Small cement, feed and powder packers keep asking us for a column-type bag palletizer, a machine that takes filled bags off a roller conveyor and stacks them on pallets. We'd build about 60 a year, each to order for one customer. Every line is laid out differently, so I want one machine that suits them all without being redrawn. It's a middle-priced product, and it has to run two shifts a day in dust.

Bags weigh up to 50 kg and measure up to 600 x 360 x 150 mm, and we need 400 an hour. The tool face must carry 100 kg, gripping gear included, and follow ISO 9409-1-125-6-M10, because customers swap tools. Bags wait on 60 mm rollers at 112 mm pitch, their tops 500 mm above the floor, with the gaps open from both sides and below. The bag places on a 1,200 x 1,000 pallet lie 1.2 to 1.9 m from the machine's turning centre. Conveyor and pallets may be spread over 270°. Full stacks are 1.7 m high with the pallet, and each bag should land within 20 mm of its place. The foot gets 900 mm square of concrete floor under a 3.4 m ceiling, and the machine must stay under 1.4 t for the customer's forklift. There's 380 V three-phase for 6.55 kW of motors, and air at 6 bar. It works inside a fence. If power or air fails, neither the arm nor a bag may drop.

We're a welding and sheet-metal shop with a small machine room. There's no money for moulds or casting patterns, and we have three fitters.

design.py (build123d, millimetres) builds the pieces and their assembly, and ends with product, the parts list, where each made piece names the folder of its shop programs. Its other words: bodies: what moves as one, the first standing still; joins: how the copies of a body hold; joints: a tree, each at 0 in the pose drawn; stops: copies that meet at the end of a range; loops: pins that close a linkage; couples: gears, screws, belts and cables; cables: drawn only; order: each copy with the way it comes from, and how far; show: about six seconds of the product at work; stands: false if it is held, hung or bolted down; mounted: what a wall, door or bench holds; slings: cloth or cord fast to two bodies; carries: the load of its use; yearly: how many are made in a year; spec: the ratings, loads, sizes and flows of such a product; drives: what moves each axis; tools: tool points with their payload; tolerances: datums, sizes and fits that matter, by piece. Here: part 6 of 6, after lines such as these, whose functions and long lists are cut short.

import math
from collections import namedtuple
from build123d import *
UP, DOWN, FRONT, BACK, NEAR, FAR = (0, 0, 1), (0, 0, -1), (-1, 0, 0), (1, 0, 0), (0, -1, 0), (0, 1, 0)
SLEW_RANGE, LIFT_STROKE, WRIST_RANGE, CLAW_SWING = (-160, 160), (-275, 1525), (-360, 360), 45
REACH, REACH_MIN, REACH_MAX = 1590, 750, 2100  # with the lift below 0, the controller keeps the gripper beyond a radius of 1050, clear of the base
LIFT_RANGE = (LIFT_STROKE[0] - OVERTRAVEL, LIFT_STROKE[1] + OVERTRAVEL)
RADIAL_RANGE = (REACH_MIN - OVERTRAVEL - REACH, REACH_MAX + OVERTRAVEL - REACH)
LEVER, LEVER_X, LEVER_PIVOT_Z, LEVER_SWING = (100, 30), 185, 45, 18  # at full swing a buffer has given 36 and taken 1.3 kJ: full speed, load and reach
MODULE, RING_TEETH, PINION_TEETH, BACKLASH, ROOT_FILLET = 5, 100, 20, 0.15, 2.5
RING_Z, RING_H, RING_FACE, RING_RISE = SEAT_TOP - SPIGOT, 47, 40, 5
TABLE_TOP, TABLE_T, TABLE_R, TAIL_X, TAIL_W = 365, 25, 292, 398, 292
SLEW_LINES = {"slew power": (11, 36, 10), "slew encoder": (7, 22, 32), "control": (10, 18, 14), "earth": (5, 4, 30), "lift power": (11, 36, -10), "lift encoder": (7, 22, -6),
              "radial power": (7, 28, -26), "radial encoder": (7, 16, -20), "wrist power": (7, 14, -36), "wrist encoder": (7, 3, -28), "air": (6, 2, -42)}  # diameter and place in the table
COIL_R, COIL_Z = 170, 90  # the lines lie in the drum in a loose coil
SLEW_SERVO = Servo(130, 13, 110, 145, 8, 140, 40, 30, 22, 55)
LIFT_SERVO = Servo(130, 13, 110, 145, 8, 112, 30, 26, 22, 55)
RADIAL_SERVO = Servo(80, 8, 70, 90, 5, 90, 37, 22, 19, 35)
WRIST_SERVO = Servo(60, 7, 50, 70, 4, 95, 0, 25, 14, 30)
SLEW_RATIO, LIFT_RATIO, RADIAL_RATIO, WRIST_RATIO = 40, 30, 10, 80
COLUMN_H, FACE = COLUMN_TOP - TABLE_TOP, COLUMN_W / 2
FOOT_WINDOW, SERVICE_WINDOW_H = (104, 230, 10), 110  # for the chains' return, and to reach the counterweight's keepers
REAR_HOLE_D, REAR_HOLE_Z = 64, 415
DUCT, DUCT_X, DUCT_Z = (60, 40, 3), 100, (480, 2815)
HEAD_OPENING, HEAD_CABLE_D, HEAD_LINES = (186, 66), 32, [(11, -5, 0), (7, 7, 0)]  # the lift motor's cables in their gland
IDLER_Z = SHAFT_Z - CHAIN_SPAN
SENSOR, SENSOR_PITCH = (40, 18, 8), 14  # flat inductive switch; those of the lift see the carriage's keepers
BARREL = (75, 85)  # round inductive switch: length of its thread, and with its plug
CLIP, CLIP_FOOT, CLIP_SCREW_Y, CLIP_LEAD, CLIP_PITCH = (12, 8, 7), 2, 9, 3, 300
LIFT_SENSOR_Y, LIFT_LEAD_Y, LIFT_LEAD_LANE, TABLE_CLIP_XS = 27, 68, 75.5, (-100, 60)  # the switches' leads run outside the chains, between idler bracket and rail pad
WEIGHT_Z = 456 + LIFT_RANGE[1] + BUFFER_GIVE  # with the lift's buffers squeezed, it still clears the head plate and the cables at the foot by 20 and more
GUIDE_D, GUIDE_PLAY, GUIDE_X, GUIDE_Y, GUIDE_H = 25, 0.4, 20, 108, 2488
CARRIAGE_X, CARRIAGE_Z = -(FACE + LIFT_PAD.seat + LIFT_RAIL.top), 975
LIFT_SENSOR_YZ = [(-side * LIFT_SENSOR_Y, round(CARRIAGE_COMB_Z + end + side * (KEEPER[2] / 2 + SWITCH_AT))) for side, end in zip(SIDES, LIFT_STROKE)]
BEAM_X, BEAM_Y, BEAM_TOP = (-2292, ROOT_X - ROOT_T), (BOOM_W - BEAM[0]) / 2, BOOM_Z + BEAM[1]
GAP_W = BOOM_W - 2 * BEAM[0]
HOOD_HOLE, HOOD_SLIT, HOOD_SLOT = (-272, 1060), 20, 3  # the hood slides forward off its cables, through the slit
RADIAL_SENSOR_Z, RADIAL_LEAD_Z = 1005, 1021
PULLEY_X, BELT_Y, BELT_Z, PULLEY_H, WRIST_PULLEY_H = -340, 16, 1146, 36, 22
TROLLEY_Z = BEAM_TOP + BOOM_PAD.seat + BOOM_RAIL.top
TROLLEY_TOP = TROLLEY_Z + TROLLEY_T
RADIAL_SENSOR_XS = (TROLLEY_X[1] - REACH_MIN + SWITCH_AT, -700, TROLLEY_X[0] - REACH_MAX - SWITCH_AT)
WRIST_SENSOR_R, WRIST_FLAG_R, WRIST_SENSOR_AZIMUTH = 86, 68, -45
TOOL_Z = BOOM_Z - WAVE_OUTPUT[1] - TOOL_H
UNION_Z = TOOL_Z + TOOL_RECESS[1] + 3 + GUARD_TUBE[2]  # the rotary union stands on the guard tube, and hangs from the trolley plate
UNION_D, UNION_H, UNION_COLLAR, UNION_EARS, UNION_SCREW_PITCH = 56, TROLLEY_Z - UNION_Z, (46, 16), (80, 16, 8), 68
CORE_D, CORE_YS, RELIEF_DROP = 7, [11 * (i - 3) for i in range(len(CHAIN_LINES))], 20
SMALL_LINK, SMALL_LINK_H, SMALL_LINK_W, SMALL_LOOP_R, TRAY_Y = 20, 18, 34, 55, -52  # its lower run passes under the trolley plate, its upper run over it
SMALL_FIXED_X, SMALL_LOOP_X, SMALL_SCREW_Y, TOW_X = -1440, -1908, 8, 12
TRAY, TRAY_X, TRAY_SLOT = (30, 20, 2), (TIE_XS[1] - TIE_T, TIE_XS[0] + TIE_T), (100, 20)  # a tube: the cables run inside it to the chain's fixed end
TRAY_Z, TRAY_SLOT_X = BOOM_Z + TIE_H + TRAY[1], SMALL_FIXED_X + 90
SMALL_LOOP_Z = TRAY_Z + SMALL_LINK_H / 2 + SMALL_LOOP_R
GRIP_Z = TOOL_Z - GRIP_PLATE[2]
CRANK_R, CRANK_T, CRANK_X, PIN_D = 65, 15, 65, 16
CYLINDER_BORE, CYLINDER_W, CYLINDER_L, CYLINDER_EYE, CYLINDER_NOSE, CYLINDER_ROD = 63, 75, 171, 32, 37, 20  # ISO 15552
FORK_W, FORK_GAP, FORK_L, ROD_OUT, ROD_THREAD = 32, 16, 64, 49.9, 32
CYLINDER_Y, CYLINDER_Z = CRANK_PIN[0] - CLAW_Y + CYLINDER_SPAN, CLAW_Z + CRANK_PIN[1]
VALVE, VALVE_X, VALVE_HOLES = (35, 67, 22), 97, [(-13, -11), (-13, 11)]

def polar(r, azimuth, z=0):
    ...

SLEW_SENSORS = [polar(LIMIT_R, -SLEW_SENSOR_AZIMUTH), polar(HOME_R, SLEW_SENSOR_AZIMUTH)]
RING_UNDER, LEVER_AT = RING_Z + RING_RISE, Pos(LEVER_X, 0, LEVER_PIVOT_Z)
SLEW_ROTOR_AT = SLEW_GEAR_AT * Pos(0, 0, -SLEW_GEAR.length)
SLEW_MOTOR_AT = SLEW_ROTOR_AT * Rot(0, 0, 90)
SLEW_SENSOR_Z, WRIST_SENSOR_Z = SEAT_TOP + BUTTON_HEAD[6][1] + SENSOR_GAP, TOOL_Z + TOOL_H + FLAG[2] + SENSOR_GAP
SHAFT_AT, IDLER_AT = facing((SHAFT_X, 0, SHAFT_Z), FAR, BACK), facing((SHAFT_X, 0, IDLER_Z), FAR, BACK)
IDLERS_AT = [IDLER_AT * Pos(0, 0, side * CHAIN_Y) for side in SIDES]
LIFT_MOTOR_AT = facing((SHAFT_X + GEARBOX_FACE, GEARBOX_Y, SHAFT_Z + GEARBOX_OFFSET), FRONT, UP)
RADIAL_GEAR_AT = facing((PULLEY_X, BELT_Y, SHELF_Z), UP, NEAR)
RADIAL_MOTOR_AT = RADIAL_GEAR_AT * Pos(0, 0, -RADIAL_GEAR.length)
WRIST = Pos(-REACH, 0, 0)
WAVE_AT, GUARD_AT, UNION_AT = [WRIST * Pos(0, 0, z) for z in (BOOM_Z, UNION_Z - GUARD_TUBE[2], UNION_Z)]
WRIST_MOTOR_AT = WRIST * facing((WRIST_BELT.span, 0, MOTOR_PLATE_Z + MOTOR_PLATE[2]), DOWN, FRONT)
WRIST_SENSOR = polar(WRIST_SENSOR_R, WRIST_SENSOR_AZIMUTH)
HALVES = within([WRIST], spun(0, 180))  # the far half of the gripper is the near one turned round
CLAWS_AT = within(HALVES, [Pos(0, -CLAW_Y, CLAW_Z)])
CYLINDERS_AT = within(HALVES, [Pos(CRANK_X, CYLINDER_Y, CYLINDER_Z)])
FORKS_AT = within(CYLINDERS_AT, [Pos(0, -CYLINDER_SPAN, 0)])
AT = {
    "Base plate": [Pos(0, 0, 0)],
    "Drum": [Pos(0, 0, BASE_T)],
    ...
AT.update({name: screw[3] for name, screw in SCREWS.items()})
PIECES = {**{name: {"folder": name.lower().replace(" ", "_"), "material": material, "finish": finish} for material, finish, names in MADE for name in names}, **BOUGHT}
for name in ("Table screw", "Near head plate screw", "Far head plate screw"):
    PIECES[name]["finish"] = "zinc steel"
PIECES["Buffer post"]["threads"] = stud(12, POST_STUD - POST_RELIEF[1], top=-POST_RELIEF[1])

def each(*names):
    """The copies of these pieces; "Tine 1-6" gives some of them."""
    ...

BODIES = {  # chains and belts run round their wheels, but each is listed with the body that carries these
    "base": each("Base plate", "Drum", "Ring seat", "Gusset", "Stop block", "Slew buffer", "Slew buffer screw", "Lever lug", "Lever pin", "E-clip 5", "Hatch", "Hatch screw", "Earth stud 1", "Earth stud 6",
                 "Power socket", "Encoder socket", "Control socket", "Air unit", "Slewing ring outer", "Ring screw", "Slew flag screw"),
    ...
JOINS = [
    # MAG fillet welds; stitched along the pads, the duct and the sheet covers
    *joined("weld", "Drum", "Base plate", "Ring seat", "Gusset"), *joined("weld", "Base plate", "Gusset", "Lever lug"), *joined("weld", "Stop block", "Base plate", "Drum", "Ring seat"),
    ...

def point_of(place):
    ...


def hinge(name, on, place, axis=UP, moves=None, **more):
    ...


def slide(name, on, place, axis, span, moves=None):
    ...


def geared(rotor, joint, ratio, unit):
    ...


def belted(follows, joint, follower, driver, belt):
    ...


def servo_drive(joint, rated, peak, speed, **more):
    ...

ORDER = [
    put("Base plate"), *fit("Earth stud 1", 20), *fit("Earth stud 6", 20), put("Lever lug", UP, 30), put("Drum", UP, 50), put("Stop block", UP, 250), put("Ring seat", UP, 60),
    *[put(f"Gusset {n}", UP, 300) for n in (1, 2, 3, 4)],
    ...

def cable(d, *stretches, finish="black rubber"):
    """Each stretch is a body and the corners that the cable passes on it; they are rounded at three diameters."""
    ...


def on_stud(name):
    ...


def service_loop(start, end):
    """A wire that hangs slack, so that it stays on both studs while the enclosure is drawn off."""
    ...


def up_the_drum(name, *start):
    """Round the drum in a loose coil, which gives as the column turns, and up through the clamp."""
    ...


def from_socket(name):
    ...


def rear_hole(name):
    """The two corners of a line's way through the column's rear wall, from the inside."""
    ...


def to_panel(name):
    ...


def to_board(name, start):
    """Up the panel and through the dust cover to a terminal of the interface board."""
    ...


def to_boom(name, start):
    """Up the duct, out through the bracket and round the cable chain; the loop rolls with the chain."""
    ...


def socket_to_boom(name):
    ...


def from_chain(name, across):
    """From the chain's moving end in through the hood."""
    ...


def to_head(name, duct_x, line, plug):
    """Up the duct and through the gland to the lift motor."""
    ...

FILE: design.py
def to_trolley(name, lane, x, y):
    """Inside the tray, up through its slot, round the boom's cable chain and under the belt to x, y from the wrist axis; lanes count from the far side."""
    outer, across = lane in (0, 3), TRAY_Y + 7.6 * (1.5 - lane)
    tray_y, tray_z = TRAY_Y + (4.5 if lane < 2 else -4.5), TRAY_Z - TRAY[1] / 2 + (3.75 if outer else -3.75)
    low, high, under, turn = SMALL_LOOP_Z - SMALL_LOOP_R, SMALL_LOOP_Z + SMALL_LOOP_R, TROLLEY_TOP + 16, TOW_X + 40 + 8 * lane - REACH
    start, rise = from_chain(name, tray_y), TRAY_SLOT_X + (33 if outer else 20)
    loop = [(SMALL_LOOP_X + along, across, SMALL_LOOP_Z + up) for along, up, _ in [polar(SMALL_LOOP_R / math.cos(math.radians(22.5)), -112.5 - 45 * i) for i in range(4)]]
    return (("boom", *start, (TRAY_X[1] + 100, tray_y, start[-1][2]), (TRAY_X[1] + 30, tray_y, tray_z), (rise, tray_y, tray_z), (rise - 2.3 * (low - tray_z), tray_y, low), (SMALL_FIXED_X + 12, across, low), *loop),
            ("trolley", (turn, across, high), (turn, across, under), (x - REACH, y, under)))


def lift_lead(name, y, z):
    """From a lift switch down the column beside the chains, in at the foot window and along the table."""
    side, x, floor = math.copysign(1, y), -FACE - CLIP_LEAD, TABLE_TOP + CLIP_LEAD
    lane, past, window, way = side * LIFT_LEAD_Y, side * LIFT_LEAD_LANE, side * (FOOT_WINDOW[0] / 2 - 7), rear_hole(name)
    return cable(4, ("turret", (x, y, z - SENSOR[0] / 2), (x, y, z - 35), (x, lane, z - 50), (x, lane, IDLER_Z + 70), (x, past, IDLER_Z + 54), (x, past, IDLER_Z - 80), (x, window, floor + 14),
                     (x + 18, window, floor), (TABLE_CLIP_XS[0] - 16, lane, floor), (TABLE_CLIP_XS[1] + 16, lane, floor), way[0], *to_board(name, way[1])))


def plug_of(servo, frame, encoder=False, side=0):
    """The mouth of a servo's power or encoder plug: at its end, or (an angled plug) at its side."""
    z, d = (-servo.length - servo.brake - servo.cap / 2, 0.16 * servo.frame) if encoder else (-0.8 * servo.length, 0.22 * servo.frame)
    return tuple((frame * Pos(servo.frame * (0.6 if side else 0.7), side * d / 2, z)).position)


def on_gripper(half, *corners):
    return [tuple((half * Pos(corner)).position) for corner in corners]


def gripper_lines(half, side):
    """The hoses from a valve to both ends of its cylinder, and the leads of the reed switches."""
    rear, top, under = CYLINDER_Y - CYLINDER_EYE, CYLINDER_Z + CYLINDER_W / 2, GRIP_Z - VALVE[2]
    ends = [(1, rear - 16, rear - 50), (-1, rear - CYLINDER_L + 16, rear - CYLINDER_L + 50)]
    return [line for end, port, switch in ends for line in (
        cable(6, ("gripper", *on_gripper(half, (VALVE_X + 6, end * 18.5, under - 7), (VALVE_X + 10, port + end * 12, under - 12))),
              (f"{side} cylinder", *on_gripper(half, (CRANK_X + 8, port, top + 5))), finish=HOSE),
        cable(3, ("gripper", *on_gripper(half, (VALVE_X - 15, end * 65, under + 6), (CRANK_X - 12, end * 65, under + 6))),
              (f"{side} cylinder", *on_gripper(half, (CRANK_X - 12, switch, top + 16), (CRANK_X - 12, switch, top + 3)))))]


# The controls stand in a sealed cabinet outside the fence, which is left out: isolator, earth bar, neutral terminal, filter, two contactors, four servo drives with their brake
# outputs and braking resistors, 24 V supply, safety relay, the slew's end relay with its key switch, controller, touch panel, start and reset buttons, and the signals of the conveyor. Its cables end at the drum's sockets.
# Supply rails
#   400 V drives: slew 5.8 A (17 peak) and lift 7.5 A (capped at 9), each through its power socket and a screened cable of 4 x 1.5 mm2 with a pair for the brake.
#   230 V drives: radial 4.4 A (13 peak) and wrist 2.6 A (8 peak), likewise, in 4 x 0.5 mm2 that is rated for cable chains at 7.5 diameters.
#   24 V brakes, each from its drive's brake output: slew 0.8 A, lift 0.8 A, radial 0.4 A. The encoders get 5 V from their drives, each through its encoder socket and cable.
#   24 V, 0.3 A: control socket, then the interface board's 2 A fuse; it feeds the switches. The valves' coils (0.17 A) are driven by the controller's outputs.
#   Air, 5 to 6 bar: air unit, then one hose through both cable chains and the rotary union to the valves. These keep the claws shut if power or air fails; their hand bleeds vent them.
# Inputs and outputs, all through the interface board and the control cable
#   Two slew and two lift switches: leads of their own. Three radial switches, the wrist switch, four reed switches and four valve coils: the boom cable.
#   The air unit's dump valve and pressure switch have their own plug to the cabinet.
# Settings
#   With a bag the slew keeps to 64 degrees/s and 1.25 rad/s2. The cap on the lift drive's current keeps the motor's torque at the gearbox to 360 N m.
# Stop, category 1
#   The cell's stop buttons and gate reach the safety relay on two channels. The drives brake at once, the slew at 2 rad/s2 and so from full speed within 36 degrees; 0.8 s later the relay's delayed
#   contacts drop both contactors and both channels of each drive's safe torque off. If power fails, the spring brakes alone stop slew, lift and radial travel.
#   The relay also drops the dump valve, and by the core SAFE the board's relay, which opens the return of the valves' coils.
#   The slew's limit switch also feeds the end relay, which holds itself and closes both channels of the slew drive's safe torque off. A flag or a broken lead drops it, and it must let go within 15 ms, while the flag passes;
#   the key switch, while it is held, bridges it to drive the arm back.
# Earth
#   From the cabinet's earth bar to the base's outer stud; wires of their own go on to turntable, panel, enclosure and boom. Each power cable carries the earth to its motor. The gripper has 24 V only.
HOSE, POWER, EARTH, SIGNAL = "#2a6fd0 plastic", "#e07818 rubber", "#9cc030 plastic", "black rubber"
VALVE_Z, EARTH_D, UNION_FOOT = GRIP_Z - VALVE[2] / 2, SLEW_LINES["earth"][0], UNION_Z + 20
LIFT_PLUGS, SLEW_PLUGS = [[plug_of(servo, frame, encoder, side) for encoder in (False, True)] for servo, frame, side in ((LIFT_SERVO, LIFT_MOTOR_AT, -1), (SLEW_SERVO, SLEW_MOTOR_AT, 1))]
RADIAL_PLUGS, WRIST_PLUGS = [[plug_of(servo, frame, encoder) for encoder in (False, True)] for servo, frame in ((RADIAL_SERVO, RADIAL_MOTOR_AT), (WRIST_SERVO, WRIST_MOTOR_AT))]
KINDS = [("power", POWER), ("encoder", SIGNAL)]
CABLES = [
    # Motors, with their brakes, and encoders
    *[cable(SLEW_LINES[f"slew {kind}"][0], *from_socket(f"slew {kind}"), ("turret", *way, (*way[-1][:2], way[-1][2] + 90), (x, plug[1], plug[2] - 90), (x, *plug[1:]), plug), finish=finish)
      for (kind, finish), plug, x in zip(KINDS, SLEW_PLUGS, (205, 192)) for way in [to_panel(f"slew {kind}")]],
    *[cable(line[0], *to_head(f"lift {kind}", DUCT_X + x, line, plug), finish=finish) for (kind, finish), x, line, plug in zip(KINDS, (-20, 23), HEAD_LINES, LIFT_PLUGS)],
    *[cable(CORE_D, *socket_to_boom(f"radial {kind}"), ("boom", *way, (*way[-1][:2], plug[2]), (plug[0], way[-1][1], plug[2]), plug), finish=finish)
      for (kind, finish), plug, y in zip(KINDS, RADIAL_PLUGS, (-84, -92)) for way in [from_chain(f"radial {kind}", y)]],
    *[cable(CORE_D, *socket_to_boom(f"wrist {kind}"), *to_trolley(f"wrist {kind}", lane, 47, y), ("trolley", (47 - REACH, y, plug[2]), plug), finish=finish)
      for (kind, finish), plug, lane, y in zip(KINDS, WRIST_PLUGS, (2, 3), (-6, 3))],
    # Control cable and the column's switches
    cable(SLEW_LINES["control"][0], *from_socket("control"), ("turret", *to_panel("control")[:-1], *to_board("control", rear_hole("control")[1]))),
    *[cable(4, ("turret", (x, y, SLEW_SENSOR_Z + BARREL[1]), (x, y, REAR_HOLE_Z), *to_board(f"slew {n + 1}", (216, 0.6 * y, REAR_HOLE_Z + 50)))) for n, (x, y, _) in enumerate(SLEW_SENSORS)],
    *[lift_lead(f"lift {n + 1}", y, z) for n, (y, z) in enumerate(LIFT_SENSOR_YZ)],
    # Earth
    cable(EARTH_D, *up_the_drum("earth", on_stud("base"), polar(225, 180, COIL_Z - 30)), ("turret", *to_panel("earth"), (FACE + 42, -70, TABLE_TOP + 20), on_stud("table")), finish=EARTH),
    cable(EARTH_D, ("turret", on_stud("table"), (185, -130, TABLE_TOP + 40), (185, -130, 740), on_stud("panel")), finish=EARTH),
    cable(EARTH_D, ("turret", *service_loop(on_stud("panel"), on_stud("enclosure"))), finish=EARTH),
    cable(EARTH_D, ("turret", on_stud("table"), (FACE + 32, -70, TABLE_TOP + 14), rear_hole("boom earth")[1]), to_boom("boom earth", rear_hole("boom earth")[0]),
          ("boom", *from_chain("boom earth", -70), (HOOD_HOLE[0], -70, 1010), on_stud("boom")), finish=EARTH),
    # The leads of the boom's switches branch off the boom cable in the cable box
    *[cable(4, ("boom", *from_chain("boom", GAP_W / 2 - 4), (PULLEY_X - 90, GAP_W / 2 - 4, BEAM_TOP + 5 * n), (x, GAP_W / 2 - 4, BEAM_TOP + 5 * n), (x, GAP_W / 2 - 4, RADIAL_SENSOR_Z + SENSOR[1] / 2)))
      for n, x in enumerate(RADIAL_SENSOR_XS[:2])],
    cable(4, ("boom", *from_chain("boom", GAP_W / 2 - 10), (PULLEY_X - 90, GAP_W / 2 - 10, BEAM_TOP), (RADIAL_SENSOR_XS[1] - 20, GAP_W / 2 - 8, BEAM_TOP),
              *[(x, GAP_W / 2 - CLIP_LEAD, RADIAL_LEAD_Z) for x in (RADIAL_SENSOR_XS[1] - 80, RADIAL_SENSOR_XS[2] + 60)], (RADIAL_SENSOR_XS[2] + SENSOR[0] / 2, GAP_W / 2 - 4, RADIAL_SENSOR_Z))),
    # Boom cable and air, to the rotary union; the wrist switch's lead branches off at its terminals
    cable(CORE_D, ("turret", *to_board("boom", rear_hole("boom")[1])[::-1]), to_boom("boom", rear_hole("boom")[0]), *to_trolley("boom", 0, -4, -4), ("trolley", (-4 - REACH, -4, TROLLEY_Z))),
    cable(6, *socket_to_boom("air"), *to_trolley("air", 1, 4, 4), ("trolley", (4 - REACH, 4, TROLLEY_Z)), finish=HOSE),
    cable(4, ("trolley", *on_gripper(WRIST, *[polar(r, WRIST_SENSOR_AZIMUTH, UNION_FOOT) for r in (UNION_D / 2, WRIST_SENSOR_R)], (*WRIST_SENSOR[:2], WRIST_SENSOR_Z + BARREL[1])))),
    # From the union's rotor, down the guard tube to the valves
    cable(CORE_D, ("gripper", *on_gripper(WRIST, (-4, 4, UNION_FOOT), (-4, 4, VALVE_Z - 20), (40, 60, VALVE_Z - 28), (VALVE_X, 82, VALVE_Z - 30), (VALVE_X, 82, VALVE_Z - 7)))),
    cable(6, ("gripper", *on_gripper(WRIST, (-4, -4, UNION_FOOT), (-4, -4, VALVE_Z - 10), (VALVE_X - 50, 0, VALVE_Z), (VALVE_X - 30.5, 0, VALVE_Z))), finish=HOSE),
    cable(6, ("gripper", *on_gripper(WRIST, (VALVE_X - 30.5, 4, VALVE_Z), (30, 18, VALVE_Z), (-30, 18, VALVE_Z), (30.5 - VALVE_X, 0, VALVE_Z))), finish=HOSE),
    cable(5, ("gripper", *on_gripper(WRIST, (VALVE_X, -84.5, VALVE_Z), (VALVE_X, -108, VALVE_Z), (20, -108, VALVE_Z - 28), (-VALVE_X, -108, VALVE_Z - 28), (-VALVE_X, -100, VALVE_Z), (-VALVE_X, -84.5, VALVE_Z)))),
    *[line for half, side in zip(HALVES, ("near", "far")) for line in gripper_lines(half, side)],
]

product = {
    "name": "Column bag palletizer",
    "yearly": 60,
    "pieces": PIECES,
    "bodies": BODIES,
    "joins": JOINS,
    "joints": [
        hinge("slew", "base", Pos(0, 0, RING_Z + RING_H / 2), moves="turret", range=list(SLEW_RANGE)),
        slide("lift", "turret", Pos(CARRIAGE_X, 0, CARRIAGE_Z), UP, LIFT_RANGE, "boom"),
        slide("radial", "boom", WRIST * Pos(0, 0, TROLLEY_Z), FRONT, RADIAL_RANGE, "trolley"),
        hinge("wrist", "trolley", WAVE_AT, moves="gripper", range=list(WRIST_RANGE)),
        hinge("stop lever", "base", LEVER_AT, BACK, range=[-LEVER_SWING, LEVER_SWING], holds_by="load"),
        hinge("pinion", "turret", AT["Pinion"][0]),
        hinge("slew rotor", "turret", SLEW_ROTOR_AT, DOWN),
        hinge("head shaft", "turret", SHAFT_AT),
        hinge("lift rotor", "turret", LIFT_MOTOR_AT),
        hinge("near idler", "turret", IDLERS_AT[0]),
        hinge("far idler", "turret", IDLERS_AT[1]),
        slide("counterweight", "turret", Pos(GUIDE_X, 0, WEIGHT_Z), DOWN, LIFT_RANGE),
        hinge("drive pulley", "boom", RADIAL_GEAR_AT),
        hinge("radial rotor", "boom", RADIAL_MOTOR_AT),
        hinge("idler pulley", "boom", AT["Idler pulley"][0]),
        hinge("wave generator", "trolley", WAVE_AT),
        hinge("wrist rotor", "trolley", WRIST_MOTOR_AT, DOWN),
        *[joint for side, claw_at, cylinder_at in zip(("near", "far"), CLAWS_AT, CYLINDERS_AT) for joint in (
            hinge(f"{side} claw", "gripper", claw_at, FRONT, range=[0, CLAW_SWING]),
            hinge(f"{side} cylinder", "gripper", cylinder_at, BACK, range=[-3, 3]),
            slide(f"{side} rod", f"{side} cylinder", cylinder_at, FAR, (0, ROD_OUT)))],
    ],
    "loops": [{"between": [f"{side} rod", f"{side} claw"], "at": point_of(place), "axis": list(BACK)} for side, place in zip(("near", "far"), FORKS_AT)],
    "stops": [
        {"joint": "lift", "at": LIFT_RANGE[0], "between": ["Striker-1", "Buffer-1"]},
        {"joint": "lift", "at": LIFT_RANGE[1], "between": ["Buffer-3", "Head plate-1"]},
        {"joint": "radial", "at": RADIAL_RANGE[0], "between": ["Wrist plate-1", "Buffer-5"]},
        {"joint": "radial", "at": RADIAL_RANGE[1], "between": ["Wrist plate-1", "Buffer-7"]},
    ],
    "couples": [
        {"follows": "pinion", "drive": "slew", "ratio": RING_TEETH / PINION_TEETH, "between": ["Pinion-1", "Slewing ring outer-1"]},
        geared("slew rotor", "pinion", SLEW_RATIO, "Slew reducer"),
        belted("head shaft", "lift", "Sprocket-1", "Chain comb-1", "Lift chain-1"),
        geared("lift rotor", "head shaft", LIFT_RATIO, "Lift gearbox"),
        belted("counterweight", "head shaft", "Chain comb-3", "Sprocket-2", "Lift chain-2"),
        belted("near idler", "counterweight", "Idler sprocket-1", "Chain comb-4", "Lift chain-1"),
        belted("far idler", "lift", "Idler sprocket-2", "Chain comb-2", "Lift chain-2"),
        belted("drive pulley", "radial", "Drive pulley-1", "Belt clamp-1", "Boom belt-1"),
        geared("radial rotor", "drive pulley", RADIAL_RATIO, "Radial reducer"),
        belted("idler pulley", "drive pulley", "Idler pulley-1", "Drive pulley-1", "Boom belt-1"),
        geared("wave generator", "wrist", -WRIST_RATIO, "Wrist reducer"),
        belted("wrist rotor", "wave generator", "Motor pulley-1", "Wave pulley-1", "Wrist belt-1"),
    ],
    # The bellows fold; the cable chains roll, and never pull taut
    "slings": [["Lower bellows-1", "turret", "boom"], ["Upper bellows-1", "turret", "boom"], ["Cable chain-1", "turret", "boom"], ["Cable chain pivots-1", "turret", "boom"],
               ["Boom cable chain-1", "boom", "trolley"]],
    "drives": [
        servo_drive("slew", 1300, 2500, 90, brake=True),
        servo_drive("lift", 3400, 4100, 800, brake=True),
        servo_drive("radial", 500, 1500, 1200, brake=True),
        servo_drive("wrist", 70, 210, 220),
        *[{"joint": f"{side} claw", "by": each(f"Cylinder body {n}", f"Cylinder rod {n}"), "rated": 93, "peak": 112, "speed": 100} for n, side in ((1, "near"), (2, "far"))],  # at 5 and 6 bar
    ],
    "tools": [{"on": "Tool flange-1", "at": [-REACH, 0, TOOL_Z], "payload_kg": 100}],
    "cables": CABLES,
    "order": ORDER,
    "show": [
        {"move": {"near claw": CLAW_SWING, "far claw": CLAW_SWING, "lift": 150}, "seconds": 0.5},
        {"move": {"lift": 0}, "seconds": 0.4},
        {"move": {"near claw": 0, "far claw": 0}, "seconds": 0.5},
        {"move": {"lift": 950}, "seconds": 1.3},
        {"move": {"slew": 90, "radial": -450, "wrist": 90}, "seconds": 1.2},
        {"move": {"lift": 600}, "seconds": 0.6},
        {"move": {"near claw": CLAW_SWING, "far claw": CLAW_SWING}, "seconds": 0.5},
        {"move": {"slew": 0, "radial": 0, "wrist": 0, "lift": 0, "near claw": 0, "far claw": 0}, "seconds": 1.4},
    ],
    "stands": False,
    "mounted": ["Base plate-1"],  # on twelve floor anchors, inside a fence
    "carries": [{"on": each("Tine"), "newtons": 500}],  # a bag of 50 kg
    "tolerances": {"together": [["Carriage plate", "Root plate"], ["Table", "Foot block"]]},
    "spec": {"grams": 1265000, "volts": 380, "watts": 6550, "mates": [["Tool flange-1", "PCD 125"]]},
}
